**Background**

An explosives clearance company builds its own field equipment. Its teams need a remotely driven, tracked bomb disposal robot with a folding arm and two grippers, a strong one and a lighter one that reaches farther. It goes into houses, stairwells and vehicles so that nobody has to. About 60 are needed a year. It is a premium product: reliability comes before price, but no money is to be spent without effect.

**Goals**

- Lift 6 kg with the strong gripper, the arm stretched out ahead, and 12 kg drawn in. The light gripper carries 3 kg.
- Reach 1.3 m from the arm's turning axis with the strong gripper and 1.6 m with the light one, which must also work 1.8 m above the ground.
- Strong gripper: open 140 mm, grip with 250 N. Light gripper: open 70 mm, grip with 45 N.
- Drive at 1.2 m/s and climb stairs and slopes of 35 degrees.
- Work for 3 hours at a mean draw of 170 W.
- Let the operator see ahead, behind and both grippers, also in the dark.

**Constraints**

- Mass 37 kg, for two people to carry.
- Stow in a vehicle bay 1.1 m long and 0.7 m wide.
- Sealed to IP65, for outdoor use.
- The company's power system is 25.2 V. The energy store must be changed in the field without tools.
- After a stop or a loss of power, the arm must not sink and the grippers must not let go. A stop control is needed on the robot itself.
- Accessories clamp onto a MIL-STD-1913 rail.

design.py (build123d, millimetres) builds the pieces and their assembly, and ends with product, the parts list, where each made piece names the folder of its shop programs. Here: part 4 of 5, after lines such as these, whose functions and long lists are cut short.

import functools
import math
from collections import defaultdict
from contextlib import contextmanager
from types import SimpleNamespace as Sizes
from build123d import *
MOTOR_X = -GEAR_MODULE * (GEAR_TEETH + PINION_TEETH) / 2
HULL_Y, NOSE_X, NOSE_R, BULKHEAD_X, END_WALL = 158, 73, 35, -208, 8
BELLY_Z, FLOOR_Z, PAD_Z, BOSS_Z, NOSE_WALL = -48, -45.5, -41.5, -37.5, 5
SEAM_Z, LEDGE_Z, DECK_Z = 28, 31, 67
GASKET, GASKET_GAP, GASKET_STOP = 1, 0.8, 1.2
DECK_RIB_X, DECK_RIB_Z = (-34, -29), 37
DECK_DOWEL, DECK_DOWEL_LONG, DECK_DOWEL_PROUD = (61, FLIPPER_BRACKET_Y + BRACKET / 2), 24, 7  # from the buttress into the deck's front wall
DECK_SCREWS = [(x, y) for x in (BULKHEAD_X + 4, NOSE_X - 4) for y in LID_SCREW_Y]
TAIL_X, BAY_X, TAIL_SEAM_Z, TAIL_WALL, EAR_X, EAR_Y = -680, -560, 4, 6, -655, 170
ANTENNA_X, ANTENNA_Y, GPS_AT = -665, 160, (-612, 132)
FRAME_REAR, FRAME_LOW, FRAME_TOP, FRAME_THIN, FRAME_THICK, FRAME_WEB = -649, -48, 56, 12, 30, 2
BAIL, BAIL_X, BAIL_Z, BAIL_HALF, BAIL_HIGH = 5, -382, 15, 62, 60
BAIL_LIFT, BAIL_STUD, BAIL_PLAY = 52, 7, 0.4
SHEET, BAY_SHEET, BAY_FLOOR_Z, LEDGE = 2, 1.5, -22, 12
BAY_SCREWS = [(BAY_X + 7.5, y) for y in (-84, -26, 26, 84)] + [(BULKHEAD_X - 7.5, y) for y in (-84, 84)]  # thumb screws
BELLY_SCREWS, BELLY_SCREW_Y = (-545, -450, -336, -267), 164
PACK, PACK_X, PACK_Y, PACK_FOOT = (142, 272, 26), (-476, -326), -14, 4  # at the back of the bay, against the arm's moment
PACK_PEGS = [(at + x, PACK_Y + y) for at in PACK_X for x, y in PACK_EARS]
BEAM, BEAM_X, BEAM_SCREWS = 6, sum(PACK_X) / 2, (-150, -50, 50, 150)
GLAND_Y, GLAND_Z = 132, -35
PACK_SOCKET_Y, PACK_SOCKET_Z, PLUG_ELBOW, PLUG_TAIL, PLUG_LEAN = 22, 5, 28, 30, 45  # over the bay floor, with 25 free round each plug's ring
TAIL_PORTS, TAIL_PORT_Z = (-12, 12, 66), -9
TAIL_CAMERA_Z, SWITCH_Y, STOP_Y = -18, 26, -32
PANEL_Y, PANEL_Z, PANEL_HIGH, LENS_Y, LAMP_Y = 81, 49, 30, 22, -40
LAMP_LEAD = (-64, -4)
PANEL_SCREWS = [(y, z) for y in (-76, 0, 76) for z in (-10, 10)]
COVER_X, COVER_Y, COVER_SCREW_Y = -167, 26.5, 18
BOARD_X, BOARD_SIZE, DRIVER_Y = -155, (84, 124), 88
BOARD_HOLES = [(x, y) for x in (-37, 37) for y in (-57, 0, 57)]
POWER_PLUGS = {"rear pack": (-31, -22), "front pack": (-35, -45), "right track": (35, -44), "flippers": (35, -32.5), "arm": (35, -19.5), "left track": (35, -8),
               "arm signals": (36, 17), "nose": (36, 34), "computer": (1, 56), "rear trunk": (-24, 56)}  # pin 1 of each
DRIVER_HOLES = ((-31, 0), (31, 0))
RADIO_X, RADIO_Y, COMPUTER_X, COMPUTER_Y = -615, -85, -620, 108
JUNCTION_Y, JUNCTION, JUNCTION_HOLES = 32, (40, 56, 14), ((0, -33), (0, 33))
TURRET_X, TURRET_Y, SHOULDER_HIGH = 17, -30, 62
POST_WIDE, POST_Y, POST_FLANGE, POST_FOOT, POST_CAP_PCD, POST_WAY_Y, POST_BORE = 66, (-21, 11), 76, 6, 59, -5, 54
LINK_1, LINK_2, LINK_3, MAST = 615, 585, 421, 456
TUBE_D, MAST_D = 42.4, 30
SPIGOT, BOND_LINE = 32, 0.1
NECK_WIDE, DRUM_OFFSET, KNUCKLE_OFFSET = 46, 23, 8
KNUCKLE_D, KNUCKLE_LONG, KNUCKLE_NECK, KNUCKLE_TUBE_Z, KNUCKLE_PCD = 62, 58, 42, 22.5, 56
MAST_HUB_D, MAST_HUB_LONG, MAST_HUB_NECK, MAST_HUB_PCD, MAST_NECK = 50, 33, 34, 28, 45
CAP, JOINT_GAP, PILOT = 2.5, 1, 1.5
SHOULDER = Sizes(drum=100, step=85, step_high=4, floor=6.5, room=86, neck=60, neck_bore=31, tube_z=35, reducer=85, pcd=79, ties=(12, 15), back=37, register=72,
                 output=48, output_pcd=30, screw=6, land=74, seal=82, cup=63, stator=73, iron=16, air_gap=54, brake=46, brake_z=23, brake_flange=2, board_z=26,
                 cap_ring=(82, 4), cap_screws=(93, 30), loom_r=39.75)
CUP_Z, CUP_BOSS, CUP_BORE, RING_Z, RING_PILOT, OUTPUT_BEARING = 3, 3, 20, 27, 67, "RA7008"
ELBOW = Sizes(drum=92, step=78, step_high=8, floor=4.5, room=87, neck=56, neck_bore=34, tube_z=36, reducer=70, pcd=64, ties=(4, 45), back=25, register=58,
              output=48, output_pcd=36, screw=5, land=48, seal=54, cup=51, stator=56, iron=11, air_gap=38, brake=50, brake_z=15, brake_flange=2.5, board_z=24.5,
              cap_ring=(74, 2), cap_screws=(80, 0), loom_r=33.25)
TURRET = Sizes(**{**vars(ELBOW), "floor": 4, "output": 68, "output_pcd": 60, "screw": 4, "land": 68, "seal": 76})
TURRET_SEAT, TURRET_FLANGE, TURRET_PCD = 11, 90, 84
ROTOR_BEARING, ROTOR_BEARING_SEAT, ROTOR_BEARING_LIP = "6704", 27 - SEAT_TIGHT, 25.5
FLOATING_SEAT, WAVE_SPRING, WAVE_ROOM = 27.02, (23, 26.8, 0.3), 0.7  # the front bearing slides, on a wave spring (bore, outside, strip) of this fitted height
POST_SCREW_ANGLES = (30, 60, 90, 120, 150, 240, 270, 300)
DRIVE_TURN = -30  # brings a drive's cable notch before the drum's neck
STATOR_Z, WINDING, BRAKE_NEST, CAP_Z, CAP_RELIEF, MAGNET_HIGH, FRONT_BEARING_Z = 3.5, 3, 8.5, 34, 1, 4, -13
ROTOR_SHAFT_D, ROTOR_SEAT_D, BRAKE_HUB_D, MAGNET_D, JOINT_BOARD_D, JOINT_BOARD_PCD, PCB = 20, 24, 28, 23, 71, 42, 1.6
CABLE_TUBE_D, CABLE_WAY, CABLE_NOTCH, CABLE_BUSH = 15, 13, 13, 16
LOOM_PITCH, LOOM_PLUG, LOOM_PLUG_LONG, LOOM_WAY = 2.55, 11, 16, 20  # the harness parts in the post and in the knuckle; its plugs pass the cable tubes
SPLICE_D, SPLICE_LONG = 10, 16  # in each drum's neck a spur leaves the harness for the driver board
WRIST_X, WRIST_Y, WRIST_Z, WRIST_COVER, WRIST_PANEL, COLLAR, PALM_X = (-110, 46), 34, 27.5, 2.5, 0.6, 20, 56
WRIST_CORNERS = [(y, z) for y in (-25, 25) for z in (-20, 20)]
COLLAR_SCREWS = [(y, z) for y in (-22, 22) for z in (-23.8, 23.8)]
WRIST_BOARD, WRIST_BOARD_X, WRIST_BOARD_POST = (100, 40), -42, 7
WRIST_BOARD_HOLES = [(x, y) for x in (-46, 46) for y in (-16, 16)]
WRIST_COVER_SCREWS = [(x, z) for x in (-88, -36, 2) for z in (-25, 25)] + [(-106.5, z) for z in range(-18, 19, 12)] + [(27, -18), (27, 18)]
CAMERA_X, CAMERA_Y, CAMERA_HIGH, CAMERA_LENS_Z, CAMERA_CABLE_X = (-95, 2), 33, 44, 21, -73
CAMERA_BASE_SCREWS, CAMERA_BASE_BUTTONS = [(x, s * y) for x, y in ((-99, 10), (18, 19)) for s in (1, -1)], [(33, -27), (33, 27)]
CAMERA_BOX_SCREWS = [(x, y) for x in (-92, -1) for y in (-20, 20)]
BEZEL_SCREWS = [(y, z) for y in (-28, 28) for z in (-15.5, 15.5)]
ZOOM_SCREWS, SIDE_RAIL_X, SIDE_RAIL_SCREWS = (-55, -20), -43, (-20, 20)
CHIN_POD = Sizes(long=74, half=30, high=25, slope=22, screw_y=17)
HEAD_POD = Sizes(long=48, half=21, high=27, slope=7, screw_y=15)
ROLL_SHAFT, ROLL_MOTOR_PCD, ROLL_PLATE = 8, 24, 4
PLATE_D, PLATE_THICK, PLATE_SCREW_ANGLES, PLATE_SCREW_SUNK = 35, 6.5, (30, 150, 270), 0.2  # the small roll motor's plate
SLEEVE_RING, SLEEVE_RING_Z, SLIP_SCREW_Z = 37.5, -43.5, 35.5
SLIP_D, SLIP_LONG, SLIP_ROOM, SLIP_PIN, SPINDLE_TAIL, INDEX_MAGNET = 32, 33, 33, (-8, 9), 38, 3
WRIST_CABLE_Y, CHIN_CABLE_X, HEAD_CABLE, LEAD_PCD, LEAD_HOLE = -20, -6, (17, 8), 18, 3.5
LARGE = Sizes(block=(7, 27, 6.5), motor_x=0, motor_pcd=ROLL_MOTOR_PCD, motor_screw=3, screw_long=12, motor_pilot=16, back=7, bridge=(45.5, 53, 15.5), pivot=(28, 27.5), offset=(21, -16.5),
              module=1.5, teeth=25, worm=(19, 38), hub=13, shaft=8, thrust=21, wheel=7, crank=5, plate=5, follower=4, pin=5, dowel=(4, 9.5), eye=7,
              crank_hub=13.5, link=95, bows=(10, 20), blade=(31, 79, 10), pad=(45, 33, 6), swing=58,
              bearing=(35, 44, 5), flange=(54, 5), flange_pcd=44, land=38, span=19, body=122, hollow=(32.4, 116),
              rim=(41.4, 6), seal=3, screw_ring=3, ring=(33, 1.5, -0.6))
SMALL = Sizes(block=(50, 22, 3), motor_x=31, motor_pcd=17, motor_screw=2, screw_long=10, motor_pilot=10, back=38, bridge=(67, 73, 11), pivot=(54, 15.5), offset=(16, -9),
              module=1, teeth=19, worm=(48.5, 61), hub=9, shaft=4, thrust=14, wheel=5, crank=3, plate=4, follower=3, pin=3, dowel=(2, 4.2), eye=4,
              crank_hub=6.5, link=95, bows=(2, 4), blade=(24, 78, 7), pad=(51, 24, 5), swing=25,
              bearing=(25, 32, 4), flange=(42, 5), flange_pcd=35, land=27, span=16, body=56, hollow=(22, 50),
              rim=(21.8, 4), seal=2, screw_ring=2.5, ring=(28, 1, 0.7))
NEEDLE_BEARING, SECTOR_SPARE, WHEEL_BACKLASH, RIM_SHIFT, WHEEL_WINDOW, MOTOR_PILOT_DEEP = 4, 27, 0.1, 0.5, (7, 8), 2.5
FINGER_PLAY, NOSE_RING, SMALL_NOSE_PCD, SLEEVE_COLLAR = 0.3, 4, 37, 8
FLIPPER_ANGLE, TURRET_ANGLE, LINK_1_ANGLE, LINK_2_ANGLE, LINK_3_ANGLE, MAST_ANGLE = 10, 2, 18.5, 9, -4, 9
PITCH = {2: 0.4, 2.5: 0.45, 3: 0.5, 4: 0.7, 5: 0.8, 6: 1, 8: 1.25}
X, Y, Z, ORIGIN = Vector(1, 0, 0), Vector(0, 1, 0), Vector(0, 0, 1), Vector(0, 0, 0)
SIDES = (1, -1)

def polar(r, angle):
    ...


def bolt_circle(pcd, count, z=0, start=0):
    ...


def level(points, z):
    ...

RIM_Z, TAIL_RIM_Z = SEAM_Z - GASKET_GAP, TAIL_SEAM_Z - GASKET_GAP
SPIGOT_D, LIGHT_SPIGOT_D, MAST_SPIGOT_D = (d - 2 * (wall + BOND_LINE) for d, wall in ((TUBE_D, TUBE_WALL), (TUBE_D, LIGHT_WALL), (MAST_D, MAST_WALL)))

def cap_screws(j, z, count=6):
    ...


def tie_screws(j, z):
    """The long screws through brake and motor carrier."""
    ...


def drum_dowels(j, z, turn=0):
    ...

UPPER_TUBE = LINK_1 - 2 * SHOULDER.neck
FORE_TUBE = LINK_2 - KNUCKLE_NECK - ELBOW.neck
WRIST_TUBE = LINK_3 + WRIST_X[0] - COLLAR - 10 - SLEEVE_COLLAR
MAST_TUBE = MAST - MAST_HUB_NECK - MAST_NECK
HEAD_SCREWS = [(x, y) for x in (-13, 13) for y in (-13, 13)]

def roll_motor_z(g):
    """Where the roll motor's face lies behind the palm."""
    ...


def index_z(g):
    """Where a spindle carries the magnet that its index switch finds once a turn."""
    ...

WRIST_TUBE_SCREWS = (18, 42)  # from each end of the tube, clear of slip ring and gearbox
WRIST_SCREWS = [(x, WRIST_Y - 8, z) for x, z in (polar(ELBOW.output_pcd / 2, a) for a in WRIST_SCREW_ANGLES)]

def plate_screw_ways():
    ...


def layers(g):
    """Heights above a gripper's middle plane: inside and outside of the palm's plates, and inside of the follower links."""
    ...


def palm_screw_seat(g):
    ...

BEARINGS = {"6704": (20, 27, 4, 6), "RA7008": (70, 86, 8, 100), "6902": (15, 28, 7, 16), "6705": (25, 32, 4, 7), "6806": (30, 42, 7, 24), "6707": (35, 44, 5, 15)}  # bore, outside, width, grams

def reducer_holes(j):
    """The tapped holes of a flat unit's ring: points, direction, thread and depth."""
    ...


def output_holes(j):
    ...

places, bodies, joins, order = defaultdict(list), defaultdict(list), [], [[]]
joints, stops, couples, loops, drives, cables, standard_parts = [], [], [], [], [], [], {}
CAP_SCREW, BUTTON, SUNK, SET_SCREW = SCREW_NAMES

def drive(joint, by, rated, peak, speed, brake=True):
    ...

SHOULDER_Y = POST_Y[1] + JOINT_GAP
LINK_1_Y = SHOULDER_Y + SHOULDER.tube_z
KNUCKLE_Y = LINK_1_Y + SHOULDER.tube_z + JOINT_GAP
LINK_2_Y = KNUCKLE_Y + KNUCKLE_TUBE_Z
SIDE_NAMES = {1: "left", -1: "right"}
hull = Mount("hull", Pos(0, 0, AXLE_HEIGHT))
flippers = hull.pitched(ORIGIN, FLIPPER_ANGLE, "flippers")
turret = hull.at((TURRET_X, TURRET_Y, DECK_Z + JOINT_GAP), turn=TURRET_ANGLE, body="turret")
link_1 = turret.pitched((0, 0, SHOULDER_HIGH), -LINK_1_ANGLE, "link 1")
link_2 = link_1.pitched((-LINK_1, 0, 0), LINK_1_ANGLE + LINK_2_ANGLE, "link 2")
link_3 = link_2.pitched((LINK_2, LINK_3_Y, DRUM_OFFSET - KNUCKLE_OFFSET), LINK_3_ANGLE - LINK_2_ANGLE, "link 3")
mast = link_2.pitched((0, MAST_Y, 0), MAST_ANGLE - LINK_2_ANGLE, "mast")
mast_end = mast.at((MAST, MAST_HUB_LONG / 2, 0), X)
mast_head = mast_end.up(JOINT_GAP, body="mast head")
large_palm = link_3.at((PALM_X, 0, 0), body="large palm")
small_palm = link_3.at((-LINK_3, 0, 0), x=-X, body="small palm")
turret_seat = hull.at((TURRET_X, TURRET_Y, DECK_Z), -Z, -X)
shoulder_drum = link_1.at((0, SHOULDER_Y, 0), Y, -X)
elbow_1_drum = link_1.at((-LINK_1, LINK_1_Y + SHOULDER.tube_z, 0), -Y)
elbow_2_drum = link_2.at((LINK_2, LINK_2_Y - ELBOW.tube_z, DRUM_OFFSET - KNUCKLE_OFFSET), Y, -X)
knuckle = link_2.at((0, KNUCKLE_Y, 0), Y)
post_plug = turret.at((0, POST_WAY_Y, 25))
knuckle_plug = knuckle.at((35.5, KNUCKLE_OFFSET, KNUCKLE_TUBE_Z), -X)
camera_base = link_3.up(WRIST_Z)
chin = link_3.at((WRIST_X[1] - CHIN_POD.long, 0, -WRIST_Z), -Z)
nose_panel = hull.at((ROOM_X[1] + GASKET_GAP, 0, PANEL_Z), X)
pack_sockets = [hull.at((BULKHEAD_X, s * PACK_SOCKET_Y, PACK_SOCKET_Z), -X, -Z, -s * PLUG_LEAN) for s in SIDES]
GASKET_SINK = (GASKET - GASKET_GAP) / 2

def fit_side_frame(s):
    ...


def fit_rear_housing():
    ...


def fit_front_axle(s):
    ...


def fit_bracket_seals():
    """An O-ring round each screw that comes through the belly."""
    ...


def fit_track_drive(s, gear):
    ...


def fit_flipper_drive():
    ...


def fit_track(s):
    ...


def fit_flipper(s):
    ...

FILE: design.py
def fit_joint_motor(name, j, size, housing, output, hub):
    """Builds frameless motor, brake, encoder and driver board on a reducer, whose output has this hub. Returns stator and rotor, and the wave generator."""
    motor = "Shoulder" if j is SHOULDER else "Elbow"
    fixed, turning = housing.up(j.back), housing.up(j.back, body=f"{name} rotor")
    tube = output.up(j.back).put("Long cable tube" if j is SHOULDER else "Cable tube", ("glue", hub), travel=70)
    output.up(j.back + FRONT_BEARING_Z - WAVE_ROOM).put("Wave spring", travel=60)
    with fixed.group(f"{name} motor", travel=60):
        carrier = fixed.put(f"{motor} motor carrier")
        rear = fixed.up(-PILOT).bearing(ROTOR_BEARING, turning.body, carrier, way=-Z)[1]  # pressed in with retaining compound, it locates the shaft both ways
        stator = fixed.put(f"{motor} stator", ("glue", carrier))
        shaft = turning.put("Rotor shaft", ("press", rear))
        rotor = turning.put(f"{motor} rotor", ("glue", shaft))
        turning.up(16).put(f"{motor} brake hub", ("glue", shaft))
        wave = turning.put(f"{size} wave generator", ("glue", shaft), way=-Z)
        output.up(j.back + FRONT_BEARING_Z).bearing(ROTOR_BEARING, turning.body, None, shaft, way=-Z)
    fixed.put(f"{motor} brake")
    fixed.screws(CAP_SCREW, 3, 40 if j is SHOULDER else 25, tie_screws(j, j.brake_z + j.brake_flange))
    output.up(j.back + j.board_z).put("Encoder ring", ("glue", tube))
    fixed.up(j.board_z).put("Joint driver board")
    fixed.screws(BUTTON, 2.5, 6, bolt_circle(JOINT_BOARD_PCD, 3, j.board_z + PCB, 60))
    turning.hinge(f"{name} rotor", housing.body, Z)
    return [stator, rotor], wave


def fit_flat_drive(name, j, size, housing, output):
    flexspline = output.copy(f"{size} flexspline")
    housing.step([housing.copy(f"{size} circular spline"), flexspline])
    motor, wave = fit_joint_motor(name, j, size, housing, output, flexspline)
    return motor, [wave, flexspline]


def fit_cap(j, size, housing):
    top = j.back + CAP_Z
    housing.up(top - 1).put(f"{size} O-ring")
    if j is ELBOW:  # its screws stand inside that ring
        housing.step([housing.at(p).copy("Small screw O-ring") for p in cap_screws(j, top - j.cap_ring[1] - GASKET_GAP / 2)])
    housing.up(top).put(f"{size} cap")
    housing.screws(SUNK, 2.5, 10 if j is ELBOW else 8, cap_screws(j, top + CAP))


def splice_seat(j, drum):
    """Against the wall of a drum's neck, with z toward the tube."""
    return drum.at((j.neck - 4, -DRUM_OFFSET, j.tube_z + (1 if j is SHOULDER else -1) * (j.neck_bore - SPLICE_D) / 2), X)


def fit_shoulder_drum(name, housing, output):
    j, turned_in = SHOULDER, housing.at(turn=DRIVE_TURN)
    drum = housing.put("Shoulder drum")
    splice_seat(j, housing).put("Branch splice", ("glue", drum))
    with output.group(f"{name} output", way=-Z):
        flange = output.put("Output flange")
        housing.up(j.floor).bearing(OUTPUT_BEARING, output.body, drum, flange)
        output.up(j.floor + BEARINGS[OUTPUT_BEARING][2] + 0.05).put("Output circlip")
        cup = output.put("Shoulder flexspline")
        clamp = output.put("Cup clamp", ("press", flange))
    cover = housing.put("Bearing cover", way=-Z)
    housing.screws(SUNK, 2.5, 8, cap_screws(j, j.step_high, 12), -Z)
    housing.up(0.5).put("Shoulder lip seal", ("press", cover), way=-Z)
    turned_in.put("Shoulder circular spline", travel=60)
    motor, wave = fit_joint_motor(name, j, "Shoulder", turned_in, output, clamp)
    fit_cap(j, "Shoulder", housing)
    return drum, (motor, [wave, cup])


def fit_elbow_drum(name, housing, output):
    j = ELBOW
    drum = housing.put("Elbow drum")
    splice_seat(j, housing).put("Branch splice", ("glue", drum))
    with housing.group(f"{name} drive", travel=80):
        parts = fit_flat_drive(name, j, "Elbow", housing.at(turn=DRIVE_TURN), output)
    housing.screws(SUNK, 3, 12, bolt_circle(j.pcd, 12), -Z)
    for point in drum_dowels(j, j.floor + 0.5):
        housing.at(point, -Z).dowel(4, 10, drum)
    housing.up(j.floor - 4).put("Elbow lip seal", ("press", drum), way=-Z)
    fit_cap(j, "Elbow", housing)
    return drum, parts


def geared(name, parts, ratio, *rating):
    couples.append({"follows": f"{name} rotor", "drive": name, "ratio": ratio, "between": parts[1], "unit": True})
    drive(name, parts[0], *rating)


def fit_tube(start, piece, long, root, way, d=TUBE_D, screws=(SPIGOT / 2, SPIGOT / 2)):
    """Bonds a tube onto the spigot that it comes toward; returns it, and what screws both its ends."""
    tube = start.put(piece, ("glue", root), way=way, travel=90)
    return tube, lambda: start.screws(BUTTON, 4, 6, [(x, d / 2, 0) for x in (screws[0], long - screws[1])], Y)


def fit_electronics():
    board = hull.at((BOARD_X, 0, BOSS_Z))
    board.put("Power board", path=[Z * 20, X * 3, Z * 70])
    board.screws(BUTTON, 3, 8, level(BOARD_HOLES, PCB))
    for s in SIDES:
        board.at((0, s * DRIVER_Y, 0)).put("Track motor driver", travel=90)
        board.at((0, s * DRIVER_Y, 0)).screws(BUTTON, 3, 8, level(DRIVER_HOLES, 3))


def fit_bail(s):
    name, wall = f"{SIDE_NAMES[s]} bail", hull.at((BAIL_X, s * HULL_Y, BAIL_Z), -s * Y, s * X)
    bail = wall.up(BAIL_PLAY / 2, body=name).put("Lifting bail")
    studs = [wall.at((d * BAIL_HALF, 0, 0)).put("Bail stud") for d in SIDES]
    wall.screws(BUTTON, 4, 8, [(d * BAIL_HALF, 0, -FRAME_WEB) for d in SIDES], -Z)
    hull.at((BAIL_X, s * (HULL_Y + 7), FRAME_TOP)).put("Warning plate", ("glue", f"{SIDE_NAMES[s].title()} side frame-1"))  # between bail and track
    joints.append({"name": name, "type": "slide", "on": "hull", "moves": name, "at": wall.point(), "axis": hull.way(), "range": [0, BAIL_LIFT], "holds_by": "hand"})
    stops.extend({"joint": name, "at": end, "between": [bail, studs[0]]} for end in (0, BAIL_LIFT))


def fit_bay():
    """The packs are changed by hand: six thumb screws free the bay floor that holds them down, and each has its own plug."""
    belly = hull.up(FRAME_LOW - SHEET)
    with hull.group("belly plate", way=-Z):
        belly.put("Belly plate")
        hull.at((BEAM_X - BEAM / 2, 0, FRAME_LOW), X).put("Belly beam", way=Y)
        belly.step([belly.at(p).copy("Battery peg") for p in level(PACK_PEGS, SHEET)])
        belly.screws(BUTTON, 3, 8, [(BEAM_X, y, 0) for y in BEAM_SCREWS] + level(PACK_PEGS, 0), -Z)
    belly.screws(BUTTON, 3, 8, [(x, s * BELLY_SCREW_Y, 0) for x in BELLY_SCREWS for s in SIDES], -Z)
    for x, socket in zip(PACK_X, pack_sockets):
        hull.at((x, PACK_Y, FRAME_LOW)).put("Battery pack", travel=140)
        socket.up(2).put("Battery plug", travel=12)
    hull.up(BAY_FLOOR_Z).put("Bay floor", path=[Vector(11, 0, 4), Z * 110], turn={"at": hull.point((BAY_X + 0.5, 0, BAY_FLOOR_Z + BAY_SHEET)), "axis": [0, -1, 0], "angle": 20})
    hull.step([hull.at(p).copy("Thumb screw") for p in level(BAY_SCREWS, BAY_FLOOR_Z + BAY_SHEET)], travel=10)


def fit_deck():
    hull.at((*DECK_DOWEL, SEAM_Z + DECK_DOWEL_PROUD - DECK_DOWEL_LONG / 2)).dowel(4, DECK_DOWEL_LONG, "Front housing-1")
    hull.up(RIM_Z - GASKET_SINK).put("Deck gasket", travel=60)
    with hull.group("deck", travel=80):
        deck = hull.put("Deck")
        nose_panel.at((*LAMP_LEAD, -GASKET_GAP - END_WALL), -Z).put("Small grommet", ("press", deck), travel=8)
        with turret_seat.group("turret drive", travel=60):
            parts = fit_flat_drive("turret", TURRET, "Turret", turret_seat, turret.up(-JOINT_GAP, z=-Z))
        turret_seat.screws(CAP_SCREW, 3, 20, bolt_circle(TURRET_PCD, 12, TURRET.back))
        turret_seat.put("Turret lip seal", ("press", deck), way=-Z)
        for s in SIDES:
            cover = hull.at((COVER_X, s * COVER_Y, DECK_Z))
            cover.put("Accessory socket" if s > 0 else "Breather vent")
            cover.put("Deck cover")
            cover.screws(SUNK, 2.5, 16, [(0, d * COVER_SCREW_Y, 11) for d in SIDES])
    hull.screws(BUTTON, 3, 10, level(DECK_SCREWS, LEDGE_Z))
    nose_panel.at((*LAMP_LEAD, -GASKET_GAP)).put("Small grommet", ("press", deck))
    nose_panel.up(GASKET_SINK - GASKET).put("Panel gasket")
    panel = nose_panel.put("Camera panel")
    nose_panel.screws(SUNK, 2.5, 12, level(PANEL_SCREWS, 7))
    nose_panel.at((LENS_Y, 0, 6)).put("Camera")
    nose_panel.at((LAMP_Y, -2, 2)).put("Nose lamp", ("glue", panel))
    turret.hinge("turret", "hull", Z, [-180, 180])
    geared("turret", parts, 160, 34, 64, 30)  # the flat unit's mean and peak limits; its motor would give 0.45 N m x 160 x 0.7 = 50


def fit_loom_plug(name, mouth, housing):
    """An in-line plug and its socket, which a rubber ring holds in a cable way."""
    with mouth.group(f"{name} plug", way=-Z, travel=70):
        ring = mouth.up(-4).put("Plug holder", ("press", housing))
        mouth.step([mouth.up(-LOOM_PLUG_LONG).copy("Harness connector", ("press", ring))])


def fit_arm():
    with turret.group("post"):
        fit_loom_plug("post", post_plug, turret.put("Turret post"))
    turret.screws(CAP_SCREW, 4, 12, [(*polar(TURRET.output_pcd / 2, a), POST_FOOT) for a in POST_SCREW_ANGLES])
    with link_1.group("link 1", path=[Y * 6, Z * 150]):
        drum, shoulder = fit_shoulder_drum("shoulder", shoulder_drum, turret.at((0, SHOULDER_Y, SHOULDER_HIGH), Y))
        tube, screw = fit_tube(link_1.at((SHOULDER.neck - LINK_1, LINK_1_Y, -DRUM_OFFSET)), "Upper arm tube", UPPER_TUBE, drum, -X)
        with link_1.group("first elbow", way=-X):
            drum, elbow_1 = fit_shoulder_drum("elbow 1", elbow_1_drum, knuckle.up(-JOINT_GAP, z=-Z))
        joins.append([drum, tube, "glue"])
        screw()
    post = turret.at((0, POST_Y[0], SHOULDER_HIGH), -Y)
    post.screws(CAP_SCREW, 6, 25, bolt_circle(SHOULDER.output_pcd, 8, -25, 22.5))
    post.up(-25).put("Joint cable bush", ("press", "Turret post-1"))
    with post.group("post cap"):
        post.put("Post cap")
        post.up(-2).put("Post O-ring", way=-Z)
    post.screws(SUNK, 2, 6, bolt_circle(POST_CAP_PCD, 8, CAP, 22.5))
    with link_2.group("link 2", way=Y):
        root = knuckle.put("Knuckle")
        fit_loom_plug("knuckle", knuckle_plug, root)
        tube, screw = fit_tube(link_2.at((KNUCKLE_NECK, LINK_2_Y, -KNUCKLE_OFFSET)), "Forearm tube", FORE_TUBE, root, X)
        with link_2.group("second elbow", way=X):
            drum, elbow_2 = fit_elbow_drum("elbow 2", elbow_2_drum, link_3.at((0, WRIST_Y + JOINT_GAP, 0), Y))
        joins.append([drum, tube, "glue"])
        screw()
    knuckle.screws(CAP_SCREW, 6, 25, bolt_circle(SHOULDER.output_pcd, 8, 7.5, 22.5))
    knuckle.up(7.5).put("Joint cable bush", ("press", "Knuckle-1"), travel=60)
    link_1.at((0, SHOULDER_Y, 0)).hinge("shoulder", "turret", Y, [-LINK_1_ANGLE, 210 - LINK_1_ANGLE])
    folded = LINK_1_ANGLE + LINK_2_ANGLE - 9.5  # stowed, the second elbow lies over the shoulder
    link_2.at((0, KNUCKLE_Y, 0)).hinge("elbow 1", "link 1", -Y, [-folded, 300 - folded])
    link_3.at((0, WRIST_Y, 0)).hinge("elbow 2", "link 2", -Y, [-265, 5])
    geared("shoulder", shoulder, 160, 140, 229, 15)  # the gear's mean and peak limits; its motor gives 1.45 N m x 160 x 0.7 = 162 without a pause, and the peak for a minute
    geared("elbow 1", elbow_1, -160, 140, 229, 20)
    geared("elbow 2", elbow_2, 160, 34, 64, 30)


def fit_mast():
    seat, hub = knuckle.up(KNUCKLE_LONG), mast.at(z=Y)
    lift = [seat.copy("Mast actuator"), hub.up(PILOT - 7).copy("Mast actuator output")]
    seat.step(lift)
    seat.screws(BUTTON, 3, 10, bolt_circle(KNUCKLE_PCD, 6, 3))
    with mast.group("mast", way=Y):
        tube, screw = fit_tube(mast.at((MAST_HUB_NECK, MAST_HUB_LONG / 2, 0)), "Mast tube", MAST_TUBE, hub.put("Mast hub"), X, MAST_D)
        with mast_end.group("mast head"):
            mast_end.put("Mast neck", ("glue", tube))
            pan = [mast_end.up(-3).copy("Pan actuator"), mast_end.up(-3, body="mast head").copy("Pan actuator shaft")]
            mast_end.step(pan, -Z, 100)
            mast_end.screws(SUNK, 2, 6, bolt_circle(17, 3))
            mast_head.put("Mast head")
            mast_head.screws(SET_SCREW, 4, 6, [(10.5, 0, 5)], X)
            mast_head.at((0, -17, 27), -Y).put("Camera")
            mast_head.up(41).put("Mast head lid")
            mast_head.screws(SUNK, 2, 6, level(HEAD_SCREWS, 41 + CAP))
        screw()
    hub.screws(CAP_SCREW, 3, 30, bolt_circle(MAST_HUB_PCD, 4, MAST_HUB_LONG - 7.5, 45))
    mast.hinge("mast lift", "link 2", -Y, [-20, 200])
    mast_head.hinge("mast pan", "mast", Z, [-170, 170])
    drive("mast lift", lift, 7.8, 28, 30)
    drive("mast pan", pan, 0.4, 1, 60, False)


def fit_wrist_motor(face, piece, shaft_body, turn=0, travel=90):
    motor = [face.copy(piece), face.at(turn=turn, body=shaft_body).copy(f"{piece} shaft")]
    face.step(motor, -Z, travel)
    return motor


def fit_roll_motor(face, shaft_body, turn, travel=90):
    motor = fit_wrist_motor(face, "Roll gearmotor", shaft_body, turn, travel)
    face.screws(BUTTON, 3, 8, bolt_circle(ROLL_MOTOR_PCD, 2, ROLL_PLATE))
    return motor

def fit_slip_ring(g, spindle, fixed):
    tail = -g.body - SPINDLE_TAIL
    spindle.step([fixed.up(tail).copy("Slip ring"), spindle.up(tail).copy("Slip ring rotor")], -Z, 60)
    spindle.screws(SET_SCREW, 3, 4, [(-10, 0, tail + SLIP_SCREW_Z)], -X, sunk=10)


def fit_spindle(g, size, spindle, fixed, seat, bearing):
    """Nose ring and bearings go onto the spindle, and all together into the seat. The small wrist's slip ring follows from behind."""
    wide = g.bearing[2]
    with spindle.group(f"{size.lower()} spindle", travel=g.body + 50):
        shaft = spindle.put(f"{size} spindle")
        spindle.at((g.bearing[0] / 2 - INDEX_MAGNET - 0.2, 0, index_z(g)), X).put("Index magnet", ("glue", shaft))
        with fixed.group(f"{size.lower()} nose", way=-Z, travel=170):
            nose = fixed.up(-10).put(f"{size} wrist nose")
            fixed.up(-9.4).put(f"{size} wrist seal", ("press", nose))
        fixed.up(-10 - wide).bearing(bearing, spindle.body, seat, shaft, way=-Z, travel=170)
        spindle.up(-10 - g.span).put(f"{size} bearing spacer", way=-Z, travel=170)
        fixed.up(-10 - g.span - wide).bearing(bearing, spindle.body, seat, shaft, way=-Z, travel=170)
        spindle.up(-11.25 - g.span - wide).put(f"{size} spindle circlip", way=-Z, travel=170)
        if g is LARGE:
            fit_slip_ring(g, spindle, fixed)
    if g is SMALL:
        fit_slip_ring(g, spindle, fixed)


def fit_gripper(g, size, palm, pins):
    """Worm, wheels and two parallelogram fingers. pins: lengths through the cranks, the palm and the follower links."""
    name, (px, py), (ox, oy), (_, _, high) = size.lower(), g.pivot, g.offset, layers(g)
    worm = palm.at(z=X, body=f"{name} worm")
    palm.at((g.ring[2], 0, 0), X).put(f"{size} palm O-ring")
    with palm.group(f"{name} palm", way=X, travel=80):
        body = palm.put(f"{size} palm")
        palm.at((g.motor_x + MOTOR_PILOT_DEEP, 0, 0), X).put(f"{size} worm seal", ("press", body), way=-Z)
        palm.step([palm.at((g.motor_x + GASKET_GAP / 2, s * g.motor_pcd / 2, 0), X).copy(f"{size} screw O-ring") for s in SIDES], -X)
        screw = worm.put(f"{size} worm", way=X, travel=50)
        palm.at((g.back, 0, 0), X).put(f"{size} thrust washer", way=X, travel=50)
        palm.at((g.bridge[0] - NEEDLE_BEARING, 0, 0), X).put(f"{size} thrust bearing", way=X, travel=50)
        motor = fit_wrist_motor(palm.at((g.motor_x, 0, 0), X, Z), f"{size} grip gearmotor", worm.body, -90)
        for s in SIDES:
            palm.screws(CAP_SCREW, g.motor_screw, g.screw_long, [(g.back, s * g.motor_pcd / 2, 0)], X, path=[X * (g.screw_long + 0.3), s * Y * 40])
    palm.screws(CAP_SCREW, 3, 30 if g.motor_x else 8, [(palm_screw_seat(g), y, z) for y, z, _ in bolt_circle(g.flange_pcd, 4)], X)
    palm.hinge(f"{name} roll", "link 3", X)
    worm.up(px).hinge(f"{name} worm", palm.body)
    for s in SIDES:
        finger = f"{name} {SIDE_NAMES[s]}"
        half, joint = palm.at(z=s * Z), f"{name} grip" if s > 0 else f"{finger} crank"
        crank, follower = half.at((px, py, 0), body=f"{finger} crank"), half.at((px + ox, py + oy, 0), body=f"{finger} link")
        jaw = half.at((px + g.link, py, 0), body=f"{finger} jaw")
        with half.group(f"{finger} finger", way=Y, travel=60):
            wheel = crank.at(x=-s * Y).put(f"{size} {SIDE_NAMES[s]} worm wheel")
            cranks = [crank.up(g.wheel).put(f"{size} finger crank"), crank.up(-g.wheel - g.crank).put(f"{size} finger crank", way=-Z)]
            for d in SIDES:
                crank.at((0, d * g.dowel[1], 0)).dowel(g.dowel[0], pins[0], wheel, *cranks)
            tip, inner, start = jaw.put(f"{size} jaw", way=X), oy - g.eye, g.blade[1] - 2 - g.pad[0]
            jaw.at((start, inner, 0), -Y).put(f"{size} jaw pad", ("glue", tip))
            jaw.at((start, inner + g.blade[2], 0), Y).put(f"{size} jaw pad", ("glue", tip))
            crank.at((g.link, 0, 0)).dowel(g.pin, pins[0], *cranks)
            if g is LARGE:
                crank.at((g.link / 2, g.bows[0], 0)).dowel(g.pin, pins[0], *cranks)
        crank.dowel(g.pin, pins[1], *cranks)
        links = [follower.up(high).put(f"{size} finger link"), follower.up(-high - g.follower).put(f"{size} finger link", way=-Z)]
        for x in (0, g.link):
            follower.at((x, 0, 0)).dowel(g.pin, pins[2], *links)
        crank.hinge(joint, palm.body, Z, [0, g.swing] if s > 0 else None)
        follower.hinge(f"{finger} link", palm.body)
        jaw.hinge(f"{finger} jaw", crank.body)
        loops.append({"between": [jaw.body, follower.body], "at": jaw.point((ox, oy, 0)), "axis": jaw.way()})
        couples.append({"follows": f"{name} worm", "drive": joint, "ratio": -g.teeth, "between": [screw, wheel]} if s > 0 else
                       {"follows": joint, "drive": f"{name} worm", "ratio": -1 / g.teeth, "between": [wheel, screw]})
    return motor


def fit_pod(base, piece, p):
    base.put(piece)
    base.screws(CAP_SCREW, 2.5, 20, [(p.long - 5, s * p.screw_y, 15) for s in SIDES], sunk=p.high - 15)
    base.at((p.long, 0, p.high / 2), X).put("Camera", travel=20)


def fit_link_3():
    with link_3.group("wrist housing", way=-Y):
        housing = link_3.put("Wrist housing")
        link_3.at((0, WRIST_Y - 8, 0), -Y).put("Wrist cable bush", ("press", housing), travel=70)
        for x, s in ((CAMERA_CABLE_X, 1), (CHIN_CABLE_X, -1)):
            link_3.at((x, WRIST_CABLE_Y, s * WRIST_Z), s * Z).put("Grommet", ("press", housing))
    link_3.screws(BUTTON, 5, 16, WRIST_SCREWS, -Y)
    fixed = link_3.at((PALM_X, 0, 0), X)
    fit_spindle(LARGE, "Large", large_palm.at(z=X, x=-Y), fixed, housing, "6707")
    fixed.screws(SUNK, 3, 10, level(WRIST_CORNERS, NOSE_RING - 10))
    fit_pod(chin, "Chin camera pod", CHIN_POD)
    # The polished worms run in MoS2 grease on nitrided sectors, which bear the motors' whole torque, and lock themselves.
    # 6.5 N m through 25:1 at 0.37 or better, up to the driver's current limit: 315 N on each jaw.
    drive("large grip", fit_gripper(LARGE, "Large", large_palm, (24, 35, 45)), 60, 63, 11, False)

    rear = link_3.at((WRIST_X[0], 0, 0), x=-X)
    rear.at((-1, 0, 0), X).put("Collar O-ring")
    # Only the collar is bonded to the tube. The small wrist draws out of its far end, and the large roll motor after it.
    tube = link_3.at((WRIST_X[0] - COLLAR - WRIST_TUBE, 0, 0))
    with rear.group("collar", way=X):
        tube.put("Wrist tube", ("glue", rear.put("Wrist collar")), way=-X, travel=90)
        tube.screws(BUTTON, 4, 5, [(WRIST_TUBE - WRIST_TUBE_SCREWS[1], TUBE_D / 2, 0)], Y)
        drive("large roll", fit_roll_motor(fixed.up(roll_motor_z(LARGE)), "large palm", 180, WRIST_TUBE + 50), 8, 12, 45, False)
    rear.screws(CAP_SCREW, 4, 14, [(8, y, z) for y, z in COLLAR_SCREWS], X)
    fixed = small_palm.at(z=X, body="link 3")
    with fixed.group("small wrist", travel=200):
        sleeve = fixed.put("Wrist sleeve")
        fixed.up(SLEEVE_RING_Z).put("Sleeve O-ring", way=-Z, travel=70)
        fit_spindle(SMALL, "Small", small_palm.at(z=X, turn=90), fixed, sleeve, "6705")
        fixed.screws(SUNK, 2, 8, bolt_circle(SMALL_NOSE_PCD, 4, NOSE_RING - 10, 45))
        fixed.at((0, 13.5, index_z(SMALL)), Y).put("Index switch", ("glue", sleeve))
        plate = fixed.up(roll_motor_z(SMALL))
        with plate.group("small roll motor", way=-Z):
            plate.put("Roll motor plate")
            motor = fit_roll_motor(plate, "small palm", 90)
        for way in plate_screw_ways():
            plate.at(way * (LIGHT_SPIGOT_D / 2 - PLATE_SCREW_SUNK) + Z * PLATE_THICK / 2, way, Z).screws(SUNK, 2.5, 6, [ORIGIN])
    for way in (Y, -Z):
        tube.screws(BUTTON, 4, 6, [X * WRIST_TUBE_SCREWS[0] + way * TUBE_D / 2], way)
    drive("small roll", motor, 8, 12, 45, False)
    drive("small grip", fit_gripper(SMALL, "Small", small_palm, (16, 24, 32)), 10.5, 11, 15, False)  # 1.5 N m through 19:1 at 0.37, likewise: 55 N on each jaw
    for s in SIDES:
        small_palm.at((*HEAD_CABLE, s * SMALL.block[1]), s * Z).put("Small grommet", ("press", "Small palm-1"))
        fit_pod(small_palm.at((SMALL.block[0] - HEAD_POD.long, 0, s * SMALL.block[1]), s * Z), "Head camera pod", HEAD_POD)

    cover = link_3.at((0, WRIST_COVER - WRIST_Y, 0), -Y)
    cover.up(GASKET_SINK - GASKET).put("Wrist gasket")
    with cover.group("wrist cover"):
        cover.put("Wrist cover")
        cover.at((WRIST_BOARD_X, 0, WRIST_COVER - WRIST_PANEL)).screws(BUTTON, 3, 14, level(WRIST_BOARD_HOLES, 0))
        board = cover.at((WRIST_BOARD_X, 0, -WRIST_BOARD_POST - PCB))
        board.put("Wrist driver board", way=-Z)
        board.step([board.at(p, -Z).copy("Board nut") for p in level(WRIST_BOARD_HOLES, 0)], -Z, 8)
    cover.screws(SUNK, 2.5, 8, level(WRIST_COVER_SCREWS, WRIST_COVER))
    floor = camera_base.up(CAP)
    with floor.group("zoom camera"):
        camera_base.put("Camera base")
        floor.put("Zoom camera")
        with floor.group("camera hood", travel=50):
            hood = floor.put("Camera box")
            for s in SIDES:
                floor.at((CAMERA_X[1] - 6, s * 22, CAMERA_LENS_Z), -X).put("Lamp grommet", ("press", hood), path=[Z * 8, Y * 30])
        camera_base.screws(SUNK, 2.5, 8, level(CAMERA_BOX_SCREWS, 0) + [(x, 0, 0) for x in ZOOM_SCREWS], -Z)
        front = floor.at((CAMERA_X[1], 0, CAMERA_LENS_Z), X)
        bezel = front.put("Camera bezel")
        front.screws(SUNK, 2, 8, level(BEZEL_SCREWS, 4))
        front.up(1).put("Camera window", ("glue", bezel))
        for s in SIDES:
            front.at((s * 23, 0, 1.5)).put("Camera lamp", ("glue", bezel))
        rail = floor.at((SIDE_RAIL_X, -CAMERA_Y, CAMERA_LENS_Z), -Y)
        rail.put("Accessory rail")
        rail.screws(CAP_SCREW, 3, 8, [(x, 0, 4) for x in SIDE_RAIL_SCREWS])
    camera_base.screws(SUNK, 2.5, 8, level(CAMERA_BASE_SCREWS, CAP))
    camera_base.screws(BUTTON, 2.5, 8, level(CAMERA_BASE_BUTTONS, CAP))


def fit_robot():
    hull.put("Front housing")
    fit_bracket_seals()
    hull.at((BULKHEAD_X, GLAND_Y, GLAND_Z), -X).put("Cable gland")
    for socket in pack_sockets:
        socket.put("Battery socket")
    for s in SIDES:
        fit_side_frame(s)
        fit_bail(s)
        fit_front_axle(s)
    fit_rear_housing()
    for k, s in enumerate(SIDES, 1):
        fit_track_drive(s, f"Axle gear-{k}")
    fit_flipper_drive()
    fit_electronics()
    fit_bay()
    for s in SIDES:
        fit_track(s)
        fit_flipper(s)
    fit_deck()
    fit_arm()
    fit_link_3()
    fit_mast()


# ---------------------------------------------------------------- cables

def cable(d, *legs):
    """A cable through corners, which it rounds to four times its diameter where its runs allow. Each leg is a mount and the corners in its frame."""
    corners = [(mount.body, Vector(mount.point(p))) for mount, *points in legs for p in points]
    runs = [b - a for (_, a), (_, b) in zip(corners, corners[1:])]
    turns = [0, *[math.tan(math.radians(before.get_angle(after) / 2)) for before, after in zip(runs, runs[1:])], 0]
    room = [(run.length - 0.3) / max(start + end, 0.01) for run, start, end in zip(runs, turns, turns[1:])]
    through = [(*corners[0], runs[0])]
    for k, (body, corner) in enumerate(corners[1:-1], 1):
        before, after, back = runs[k - 1], runs[k], turns[k] * min(4 * d, room[k - 1], room[k])
        through += [(body, corner - before.normalized() * back, before)] + [(body, corner + after.normalized() * back, after)] * (back > 0.3)
    through.append((*corners[-1], runs[-1]))
    cables.append({"d": d, "finish": "black rubber", "through": [[body, [round(v, 2) for v in at], [round(v, 3) for v in way.normalized()]] for body, at, way in through]})


def loom(*legs, starts=((), (), ())):
    """The arm's trunk: a signal cable between two power cores. Each leg is a mount, the direction in which the three lie side by side, and corners."""
    for (d, s), start in zip(((2, -1), (3, 0), (2, 1)), starts):
        cable(d, *start, *[(mount.at(beside * s * LOOM_PITCH), *points) for mount, beside, *points in legs])


def from_plug(name, high, dx=0, dy=0):
    """Straight up from a plug of the power board."""
    x, y = POWER_PLUGS[name]
    return [(BOARD_X + x + dx, y + dy, z) for z in (BOSS_Z + 8, high)]


def lay_hull_cables():
    lane, lead_z, elbow = 142, GLAND_Z + 1, BULKHEAD_X - 2 - PLUG_ELBOW
    leads = ([(-490, PACK_Y + PACK[1] / 2), (-465, GLAND_Y), (elbow, GLAND_Y)], [(PACK_X[1] + PACK[0] / 2, -132), (elbow, -110)])
    for name, side, socket, lead in zip(("rear pack", "front pack"), SIDES, pack_sockets, leads):
        y = side * PACK_SOCKET_Y
        cable(9, (hull, *level([*lead, (elbow, y + side * (PACK_SOCKET_Z - lead_z))], lead_z)), (socket, (PLUG_TAIL, 0, 2 + PLUG_ELBOW)))
        for s in SIDES:
            loop = [(BULKHEAD_X + x, y + 2.1 * s, z) for x, z in ((40, 42), (40, PACK_SOCKET_Z), (12, PACK_SOCKET_Z))]
            cable(4, (hull, *from_plug(name, 42 - 2.5 * s, dy=3.6 + 3.6 * s), *loop))
    trunk_x, half, top = RADIO_X + 10, JUNCTION[1] / 2, FRAME_LOW + 9.5 + JUNCTION[2]
    bay = level([(elbow - 8, GLAND_Y), (elbow - 30, lane), (BAY_X + 60, lane), (BAY_X + 30, GLAND_Y), (BAY_X - 9, GLAND_Y)], GLAND_Z)
    cable(6, (hull, *from_plug("rear trunk", 8, dx=5), *[(BULKHEAD_X + 36, GLAND_Y, z) for z in (8, GLAND_Z)], *bay))
    cable(3, (hull, *from_plug("computer", -8, dx=6), *from_plug("rear trunk", -8, dx=11)[::-1]))  # these cores go on in the trunk, with those for video and the nose lamp
    cable(2.5, (hull, *from_plug("arm signals", 14, dy=7), *from_plug("rear trunk", 14, dx=16)[::-1]))
    cable(3, (hull, bay[-1], (COMPUTER_X + 33, GLAND_Y + 3, -28)))
    cable(3, (hull, bay[-1], (BAY_X - 15, GLAND_Y - 8, -28), (BAY_X - 15, JUNCTION_Y + 16, -28), (RADIO_X + JUNCTION[0] / 2, JUNCTION_Y + 16, -30)))
    cable(4, (hull, (trunk_x, RADIO_Y + 33, -30), (trunk_x, JUNCTION_Y - half, -30)))
    cable(4, (hull, (trunk_x, COMPUTER_Y - 35, -30), (trunk_x, JUNCTION_Y + half, -30)))
    for y, way in zip(TAIL_PORTS, (-22, -8, 20)):
        cable(2, (hull, (trunk_x, JUNCTION_Y + way, top), (trunk_x, JUNCTION_Y + way, TAIL_PORT_Z), (BAY_X - 22, y, TAIL_PORT_Z), (BAY_X - 12, y, TAIL_PORT_Z)))
    for y, way, long in ((STOP_Y, -24, 26), (0, -8, 16), (SWITCH_Y, 12, 16)):
        cable(2, (hull, *[(RADIO_X - 6, JUNCTION_Y + way, z) for z in (top, -7)], *[(TAIL_X + x, y, TAIL_CAMERA_Z) for x in (long + 8, long)]))
    for s in SIDES:
        cable(2, (hull, (-635, RADIO_Y + s * 33, -28), *[(-648, -48, -34), (-648, 0, -34)] * (s > 0), (ANTENNA_X, s * ANTENNA_Y, -28), (ANTENNA_X, s * ANTENNA_Y, -2)))
    cable(2, (hull, (-612, RADIO_Y + 33, -20), (-612, 60, -14), (*GPS_AT, -14), (*GPS_AT, TAIL_SEAM_Z + SHEET)))
    for s in SIDES:
        cable(6, (hull, *from_plug(f"{SIDE_NAMES[s]} track", 8, dx=-2.5), *[(BOARD_X + 18, s * DRIVER_Y, z) for z in (8, BOSS_Z + 20)]))
        cable(6, (hull, *[(BOARD_X + 5, s * (DRIVER_Y + 14), z) for z in (BOSS_Z + 20, 20)], (-140, s * 52, 20), (MOTOR_X - 28, s * 48, 11)))
    cable(4, (hull, *from_plug("flippers", 27, dx=-2.5), (-108, 0, 27), (-108, 58, 27), (-92, 75, 38), (-56, 75, 38), (-36, 75, 27)))
    under_rib = DECK_RIB_Z - 4
    cable(2, (hull, *from_plug("nose", 44, dy=3), (-60, 0, 44), (-44, 0, under_rib), (-26, 0, under_rib), (-22, 4, 44), (-14, LENS_Y, PANEL_Z)), (nose_panel, (LENS_Y, 0, -10)))
    cable(2, (hull, *from_plug("nose", 46, dy=7), (COVER_X, COVER_Y, 46), (COVER_X, COVER_Y, DECK_Z - 12)))
    cable(1.5, (hull, *from_plug("nose", 44), (-60, -25, 44), (-44, -46, under_rib), (-16, -78, under_rib), (36, -78, 45)),
          (nose_panel, *level([LAMP_LEAD], -16), *level([LAMP_LEAD], 3), (LAMP_Y - 12.8, LAMP_LEAD[1], 3)))


LOOM_Z, LOOM_Y, LOOM_BACK = CAP_Z + CAP_RELIEF - 1.7, -1.2, -3.6  # over a joint's board, and against the far side of its cable tube


def lay_arm_cables():
    def notch_foot(j):
        return j.loom_r, CABLE_WAY / 2 if j is SHOULDER else j.tube_z - j.back

    def through_drum(j, drum):
        """From the splice in the drum's neck up the notch, over the board and out through the cable tube."""
        notch, foot = notch_foot(j)
        corners = [(notch, foot), (notch, LOOM_Z), (LOOM_BACK, LOOM_Z), (LOOM_BACK, LOOM_Z - 10.5)]
        return [(splice_seat(j, drum), -X, ORIGIN), (drum.up(j.back, turn=DRIVE_TURN), -Y, *[(x, LOOM_Y, z) for x, z in corners], (0, 0, -10))]

    def into_tube(j, drum):
        return [(splice_seat(j, drum), -X, Z * SPLICE_LONG), (drum, -Y, (j.neck + SPIGOT + 30, -DRUM_OFFSET, j.tube_z))]

    def back(legs):
        return [(mount, beside, *points[::-1]) for mount, beside, *points in legs[::-1]]

    for j, drum, turn in ((TURRET, turret_seat, 0), (SHOULDER, shoulder_drum, DRIVE_TURN), (SHOULDER, elbow_1_drum, DRIVE_TURN), (ELBOW, elbow_2_drum, DRIVE_TURN)):
        r, motor, plugs = j.stator / 2, drum.up(j.back, turn=turn), j.board_z + PCB + 1.2
        rise = max(r + 2, 34)
        cable(2, (motor, (r, 5, 6), (rise, 5, 16), (rise, 5, plugs), (26, 7, plugs)))  # phases
        cable(1.5, (motor, (r, 3.5, 5), (rise + 1.5, 3.5, 14), (rise + 1.5, 3.5, plugs + 1), (28, 19, plugs + 1), (21, 22, plugs + 1)))  # Hall sensors and thermistor
        cable(1, (motor, (29, -18, j.brake_z + j.brake_flange), (29, -18, plugs + 1), (21, -20.5, plugs + 1)))  # brake
        notch, foot = notch_foot(j)
        for d, beside in ((2, 0), (1.2, 1.7)):  # a pair for 25.2 V, and one for CAN
            spur = ([(hull, *from_plug("arm signals" if beside else "arm", 3 + beside, dx=-2.5), *level([(-104, 0), (-42, 0)], 3 + beside)), (motor, (44, beside - 7, plugs))]
                    if j is TURRET else [(splice_seat(j, drum), (beside - 3.6, 2, 0)), (motor, *[(notch - 1, beside - 5.2, z) for z in (foot + 1, plugs)])])
            cable(d, *spur, (motor, (26, beside - 7, plugs)))
    starts = [[(hull, *from_plug(name, -6, dx))] for name, dx in (("arm", 0), ("arm signals", 0), ("arm", -5))]
    loom((hull, Y, (-104, 0, -6), (-50, 0, -6), (-20, TURRET_Y, -30), (TURRET_X, TURRET_Y, -30), (TURRET_X, TURRET_Y, 20)),
         (turret, X, (0, -3, -12), (0, POST_WAY_Y + 1, 25 - LOOM_PLUG_LONG)), starts=starts)
    loom((turret, X, (0, POST_WAY_Y, 25 + LOOM_PLUG_LONG), (0, POST_WAY_Y, SHOULDER_HIGH), (0, SHOULDER_Y + 4, SHOULDER_HIGH)),
         *back(through_drum(SHOULDER, shoulder_drum)))
    loom(*into_tube(SHOULDER, shoulder_drum), *back(into_tube(SHOULDER, elbow_1_drum)))
    loom(*through_drum(SHOULDER, elbow_1_drum), (knuckle, Y, (0, 0, -4), (0, 1, KNUCKLE_TUBE_Z)), (knuckle_plug, X, (0, 0, LOOM_PLUG_LONG)))
    over = WRIST_BOARD_X - 20
    loom((knuckle_plug, X, (0, 0, -LOOM_PLUG_LONG), (0, 0, -80)), *back(into_tube(ELBOW, elbow_2_drum)))
    loom(*through_drum(ELBOW, elbow_2_drum),
         (link_3, Z, (0, WRIST_Y + 6, 0), (0, 21.3, 0)), (link_3, X + Z, (over, 21.3, 0)), (link_3, X, (over, 21.3, 20.6), (over, -14, 20.6), (over, -21.5, 17.5)))
    actuator = KNUCKLE_LONG - 30  # the mast's branch leaves the loom in the knuckle
    cable(3, (knuckle, (-2, 0, 2), (-3, 0, 12), (-10, 0, actuator)))
    cable(3, (knuckle, (-2, 0, 2), (-3, -2, 16), (0, 0, actuator - 3)), (mast, (0, MAST_HUB_LONG / 2, 0)), (mast_end, (0, 0, -MAST_NECK)))
    cable(2, (mast_end, (0, 0, -MAST_NECK), (0, 0, -30)), (mast_head, (0, 0, 12), (0, 0, 23)))


def lay_wrist_cables():
    small, way = small_palm.at(z=X, body="link 3"), 17.5
    large_motor, small_motor = (PALM_X + roll_motor_z(LARGE) - 92, -LINK_3 - roll_motor_z(SMALL) + 92)
    for s, start, end in ((-1, [(-75, -21, -19), (-84, -12, -19)], large_motor), (1, [(-42, -21, 10), (-50, -19.5, -8), (-58, -8, -20), (-84, 1.1, -19.5)], small_motor)):
        cable(2, (link_3, *start, (-94, 1.1 * s, -way), (end + 18, 1.1 * s, -way), (end, 0, -11)))
    cable(2.5, (link_3, (-42, -21, -10), (-56, -20, -4), (-70, -20, -4), (-82, -15.5, -4)))  # to the large slip ring
    cable(2, (link_3, (-62, -21, 17), (-67, -20.5, 2), (-60, -20.5, -12)))  # the loom's video cores
    cable(2.5, (link_3, (-24, -20, 19), (-36, -4, 20), (-52, -1, 19), (-90, -1, way + 0.1)), (small, (1, way + 0.1, -100), (0, 16.5, -80)))  # to the small slip ring
    cable(1.2, (link_3, (-82, -19, 6), (-86, -12, 16), (-94, 1.4, way + 0.5)), (small, (-1.4, way + 0.5, -66), (0, way + 0.6, index_z(SMALL) - 2.5)))
    for g, spindle, motor in ((LARGE, large_palm.at(z=X, x=-Y), -112), (SMALL, small_palm.at(z=X, turn=90), -44)):
        cable(2.5, (spindle, (0, LEAD_PCD / 2 + 0.3, -g.body), (0, LEAD_PCD / 2 + 0.3, motor)))
    for s in SIDES:
        lens = s * (SMALL.block[1] + HEAD_POD.high / 2)
        cable(1.2, (small_palm, (-SMALL.body, 9.4, s * 0.7), (-47, 9.6, s * 0.7), (-30, 8.7, s * 4.4), (-14, 6.2, s * 7.4), (-3.6, 6.2, s * 7.4), (-0.2, HEAD_CABLE[1], s * 9),
                    (*HEAD_CABLE, s * 9), (*HEAD_CABLE, lens), (SMALL.block[0] - 16, 0, lens)))
    cable(2, (link_3, (CHIN_CABLE_X - 9, WRIST_CABLE_Y, -13), (CHIN_CABLE_X, WRIST_CABLE_Y, -13), (CHIN_CABLE_X, WRIST_CABLE_Y, -40), (18, 0, -40), (WRIST_X[1] - 16, 0, -40)))
    cable(2, (link_3, (CAMERA_CABLE_X, WRIST_CABLE_Y, 14), (CAMERA_CABLE_X, WRIST_CABLE_Y, 46), (-64, -8, 50)))
    for s in SIDES:
        cable(1.5, (camera_base.up(CAP + CAMERA_LENS_Z), (-22, s * 16, 0), (-12, s * 22, 0), (CAMERA_X[1] + 1.5, s * 22, 0)))


# ---------------------------------------------------------------- parts list

AL, HARD_AL, SHEET_AL = "aluminium 6061-T6", "aluminium 7075-T6", "aluminium 5052-H32"
STEEL, CASE_STEEL, NITRIDING_STEEL, BRONZE = "alloy steel 42CrMo4", "case-hardening steel 16MnCr5", "nitriding steel 31CrMoV9", "phosphor bronze"
NYLON, POM, NR, EPDM = "PA6", "acetal (POM)", "rubber NR", "rubber EPDM"
GREY, DARK, BRIGHT, BLACK = (f"{colour} anodised aluminium" for colour in ("#96948f", "#5e5a55", "#b9b8b5", "#1d1d1f"))
PLASTIC, RUBBER, OILED, ZINC = "black plastic", "black rubber", "blackened steel", "zinc steel"

SHOULDER_REDUCER = "strain wave reducer size 25, 160:1, high torque, cup-type component set, 140 N m mean, 229 N m peak"
ELBOW_REDUCER = "strain wave reducer size 20, 160:1, flat hollow unit, 34 N m mean, 64 N m peak, with crossed-roller output bearing"
TURRET_REDUCER = "strain wave reducer size 20, 160:1, flat hollow unit, 34 N m mean, 64 N m peak, with large crossed-roller output bearing for a tilting moment of 187 N m"
SHOULDER_MOTOR = "frameless brushless motor 73 x 21.5, stack 16, 24 V 100 W, 1.45 N m, 4 N m peak, with Hall sensors and thermistor"
ELBOW_MOTOR = "frameless brushless motor 56 x 11, 24 V 45 W, 0.45 N m, with Hall sensors and thermistor"
SHOULDER_BRAKE, ELBOW_BRAKE = "spring-applied brake 24 V 6 W, 1.5 N m", "spring-applied brake 24 V 5 W, 0.8 N m"
TRACK_GEARMOTOR = "geared brushless motor 24 V 240 W, 4,500 rpm, planetary 28:1, 11.5 N m, with encoder and holding brake"
FLIPPER_ACTUATOR = "hollow-shaft actuator 24 V 150 W, strain wave size 25, 160:1, 140 N m, with driver, brake 240 N m, slip clutch 180 N m and absolute encoder"
MAST_ACTUATOR = "hollow-shaft actuator 24 V 20 W, 7.8 N m, sealed, with driver, brake and absolute encoder"
PAN_ACTUATOR = "hollow-shaft actuator 24 V 3 W, 0.4 N m, sealed, with driver and encoder"
ROLL_GEARMOTOR = "geared DC motor 32 mm, 24 V 15 W, planetary 913:1, 8 N m, with encoder and suppression capacitors"
LARGE_GEARMOTOR = "geared DC motor 32 mm, 24 V 40 W, planetary 159:1, 6.5 N m, with encoder and suppression capacitors"
SMALL_GEARMOTOR = "geared DC motor 22 mm, 24 V 12 W, planetary 150:1, 1.5 N m, with encoder and suppression capacitors"
SLIP_RING = "through-bore slip ring 12 x 32 x 33, 12 ways, 2 A, with set collar"
STOP_BUTTON = "emergency stop button 16 mm, mushroom head 30, latching, IP65, 30 V 2 A"


def made(folder, material, finish):
    return {"folder": folder, "material": material, "finish": finish}


def bought(name, grams, finish, *holes, male=None, **more):
    """A bought part, with its tapped holes, or the thread (diameter, pitch, length) below its flange."""
    threads = [{"male": False, "d": d, "pitch": PITCH[d], "from": list(p), "to": list(Vector(p) + way * depth)} for points, way, d, depth in holes for p in points]
    if male:
        threads.append(thread(True, *male[:2], 0, -male[2]))
    return {"bought": name, "grams": grams, "finish": finish, **({"threads": threads} if threads else {}), **more}


def thread(male, d, pitch, start, end):
    return {"male": male, "d": d, "pitch": pitch, "from": [0, 0, start], "to": [0, 0, end]}


def fastener(standard):
    """Cap screws, which hold the drives and the arm, are class 12.9 with zinc flake; the other screws and the pins are stainless."""
    return {"bought": standard, "finish": ZINC if standard.startswith(CAP_SCREW) else "stainless steel"}


def seal(size, grams=3):
    return bought(f"rotary lip seal {size}", grams, RUBBER, material="rubber NBR")


def bearing_ring(name):
    bore, d, wide, grams = BEARINGS[name]
    kind = "crossed-roller bearing" if name == OUTPUT_BEARING else "sealed ball bearing"
    return {"bought": "BEARING 6902"} if name == "6902" else bought(f"{kind} {name}, {bore}x{d}x{wide}", grams / 2, "stainless steel")


PIECES = {
    "Front housing": made("front_housing", AL, DARK),
    "Deck": made("deck", AL, GREY),
    "Deck gasket": made("deck_gasket", EPDM, RUBBER),
    "Camera panel": made("camera_panel", AL, BLACK),
    "Panel gasket": made("panel_gasket", EPDM, RUBBER),
    "Deck cover": made("deck_cover", AL, DARK),
    "Rear housing": made("rear_housing", AL, DARK),
    "Rear lid": made("rear_lid", SHEET_AL, GREY),
    "Rear gasket": made("rear_gasket", EPDM, RUBBER),
    "Left side frame": made("left_frame", AL, DARK),
    "Right side frame": made("right_frame", AL, DARK),
    "Bay floor": made("bay_floor", SHEET_AL, DARK),
    "Belly plate": made("belly_plate", HARD_AL, BLACK),
    "Belly beam": made("belly_beam", AL, BLACK),
    "Track guide": made("track_guide", SHEET_AL, GREY),
    "Roller rail": made("roller_rail", AL, BLACK),
    "Roller axle": made("roller_axle", HARD_AL, GREY),
    "Roller strip": made("roller_strip", AL, DARK),
    "Lashing lug": made("lashing_lug", AL, GREY),
    "Lifting bail": made("lifting_bail", AL, DARK),
    "Bail stud": made("bail_stud", HARD_AL, DARK),
    "Main track": made("main_track", NR, RUBBER),
    "Flipper track": made("flipper_track", NR, RUBBER),
    "Main wheel": made("main_wheel", NYLON, PLASTIC),
    "Flipper wheel": made("flipper_wheel", NYLON, PLASTIC),
    "Tip wheel": made("tip_wheel", POM, PLASTIC),
    "Tip axle": made("tip_axle", AL, GREY),
    "Tip spacer": made("tip_spacer", AL, GREY),
    "Wheel spacer": made("wheel_spacer", POM, PLASTIC),
    "Front drive sleeve": made("front_drive_sleeve", HARD_AL, GREY),
    "Rear drive sleeve": made("rear_drive_sleeve", AL, GREY),

    "Wheel clamp ring": made("wheel_clamp_ring", AL, BLACK),
    "Axle sleeve": made("axle_sleeve", AL, GREY),
    "Drive axle": made("drive_axle", HARD_AL, GREY),
    "Axle gear": made("axle_gear", STEEL, OILED),
    "Motor pinion": made("motor_pinion", STEEL, OILED),
    "Motor bracket": made("motor_bracket", AL, GREY),
    "Flipper bracket": made("flipper_bracket", AL, GREY),
    "Rear stub": made("rear_stub", HARD_AL, GREY),
    "Jack block": made("jack_block", AL, DARK),
    "Idler hub": made("idler_hub", HARD_AL, BLACK),
    "Hub washer": made("hub_washer", AL, BRIGHT),
    "Cross shaft": made("cross_shaft", STEEL, "nickel"),
    "Shaft coupler": made("shaft_coupler", HARD_AL, GREY),
    "Flipper hub": made("flipper_hub", HARD_AL, GREY),
    "Outer flipper plate": made("outer_flipper_plate", AL, GREY),
    "Inner flipper plate": made("inner_flipper_plate", AL, GREY),
    "Flipper truss": made("flipper_truss", AL, GREY),
    "Turret post": made("turret_post", HARD_AL, GREY),
    "Post cap": made("post_cap", AL, GREY),
    "Shoulder drum": made("shoulder_drum", HARD_AL, GREY),
    "Bearing cover": made("bearing_cover", AL, GREY),
    "Output flange": made("output_flange", HARD_AL, GREY),
    "Cup clamp": made("cup_clamp", HARD_AL, BRIGHT),
    "Elbow drum": made("elbow_drum", HARD_AL, GREY),
    "Shoulder cap": made("shoulder_cap", AL, GREY),
    "Elbow cap": made("elbow_cap", AL, GREY),
    "Shoulder motor carrier": made("shoulder_carrier", AL, BRIGHT),
    "Elbow motor carrier": made("elbow_carrier", AL, BRIGHT),
    "Rotor shaft": made("rotor_shaft", STEEL, OILED),
    "Long cable tube": made("long_cable_tube", NYLON, PLASTIC),
    "Cable tube": made("cable_tube", NYLON, PLASTIC),
    "Joint driver board": made("joint_board", "FR4", "green plastic"),
    "Power board": made("power_board", "FR4", "green plastic"),
    "Wrist driver board": made("wrist_board", "FR4", "green plastic"),
    "Knuckle": made("knuckle", HARD_AL, GREY),
    "Upper arm tube": made("upper_arm_tube", AL, GREY),
    "Forearm tube": made("forearm_tube", AL, GREY),
    "Wrist tube": made("wrist_tube", AL, GREY),
    "Mast tube": made("mast_tube", AL, GREY),
    "Mast hub": made("mast_hub", AL, BLACK),
    "Mast neck": made("mast_neck", AL, GREY),
    "Mast head": made("mast_head", AL, BLACK),
    "Mast head lid": made("mast_head_lid", AL, BLACK),
    "Wrist housing": made("wrist_housing", AL, GREY),
    "Wrist gasket": made("wrist_gasket", EPDM, RUBBER),
    "Wrist cover": made("wrist_cover", AL, GREY),
    "Wrist collar": made("wrist_collar", AL, GREY),
    "Roll motor plate": made("roll_motor_plate", AL, BRIGHT),
    "Large wrist nose": made("wrist_nose", AL, GREY),
    "Small wrist nose": made("small_nose", AL, GREY),
    "Wrist sleeve": made("wrist_sleeve", AL, GREY),
    "Large spindle": made("large_spindle", HARD_AL, GREY),
    "Large bearing spacer": made("large_spacer", AL, BRIGHT),
    "Large palm": made("large_palm", HARD_AL, GREY),
    "Large worm": made("large_worm", CASE_STEEL, OILED),
    "Large left worm wheel": made("large_left_worm_wheel", NITRIDING_STEEL, OILED),
    "Large right worm wheel": made("large_right_worm_wheel", NITRIDING_STEEL, OILED),
    "Large finger crank": made("large_finger_crank", HARD_AL, BRIGHT),
    "Large finger link": made("large_finger_link", HARD_AL, GREY),
    "Large jaw": made("large_jaw", HARD_AL, BRIGHT),
    "Large jaw pad": made("large_jaw_pad", NR, RUBBER),
    "Small spindle": made("small_spindle", HARD_AL, GREY),
    "Small bearing spacer": made("small_spacer", AL, BRIGHT),
    "Small palm": made("small_palm", HARD_AL, GREY),
    "Small worm": made("small_worm", CASE_STEEL, OILED),
    "Small left worm wheel": made("small_left_worm_wheel", NITRIDING_STEEL, OILED),
    "Small right worm wheel": made("small_right_worm_wheel", NITRIDING_STEEL, OILED),
    "Small finger crank": made("small_finger_crank", HARD_AL, BRIGHT),
    "Small finger link": made("small_finger_link", HARD_AL, GREY),
    "Small jaw": made("small_jaw", HARD_AL, BRIGHT),
    "Small jaw pad": made("small_jaw_pad", NR, RUBBER),
    "Camera base": made("camera_base", AL, GREY),
    "Camera box": made("camera_box", AL, GREY),
    "Camera bezel": made("camera_bezel", AL, BLACK),
    "Chin camera pod": made("chin_pod", AL, GREY),
    "Head camera pod": made("head_pod", AL, GREY),
    "Shoulder circular spline": bought(SHOULDER_REDUCER, 190, "steel"),
    "Shoulder flexspline": bought(SHOULDER_REDUCER, 70, "steel"),
    "Shoulder wave generator": bought(SHOULDER_REDUCER, 140, "steel"),
    "Elbow circular spline": bought(ELBOW_REDUCER, 290, "steel", *reducer_holes(ELBOW)),
    "Elbow flexspline": bought(ELBOW_REDUCER, 260, "steel", *output_holes(ELBOW)),
    "Elbow wave generator": bought(ELBOW_REDUCER, 80, "steel"),
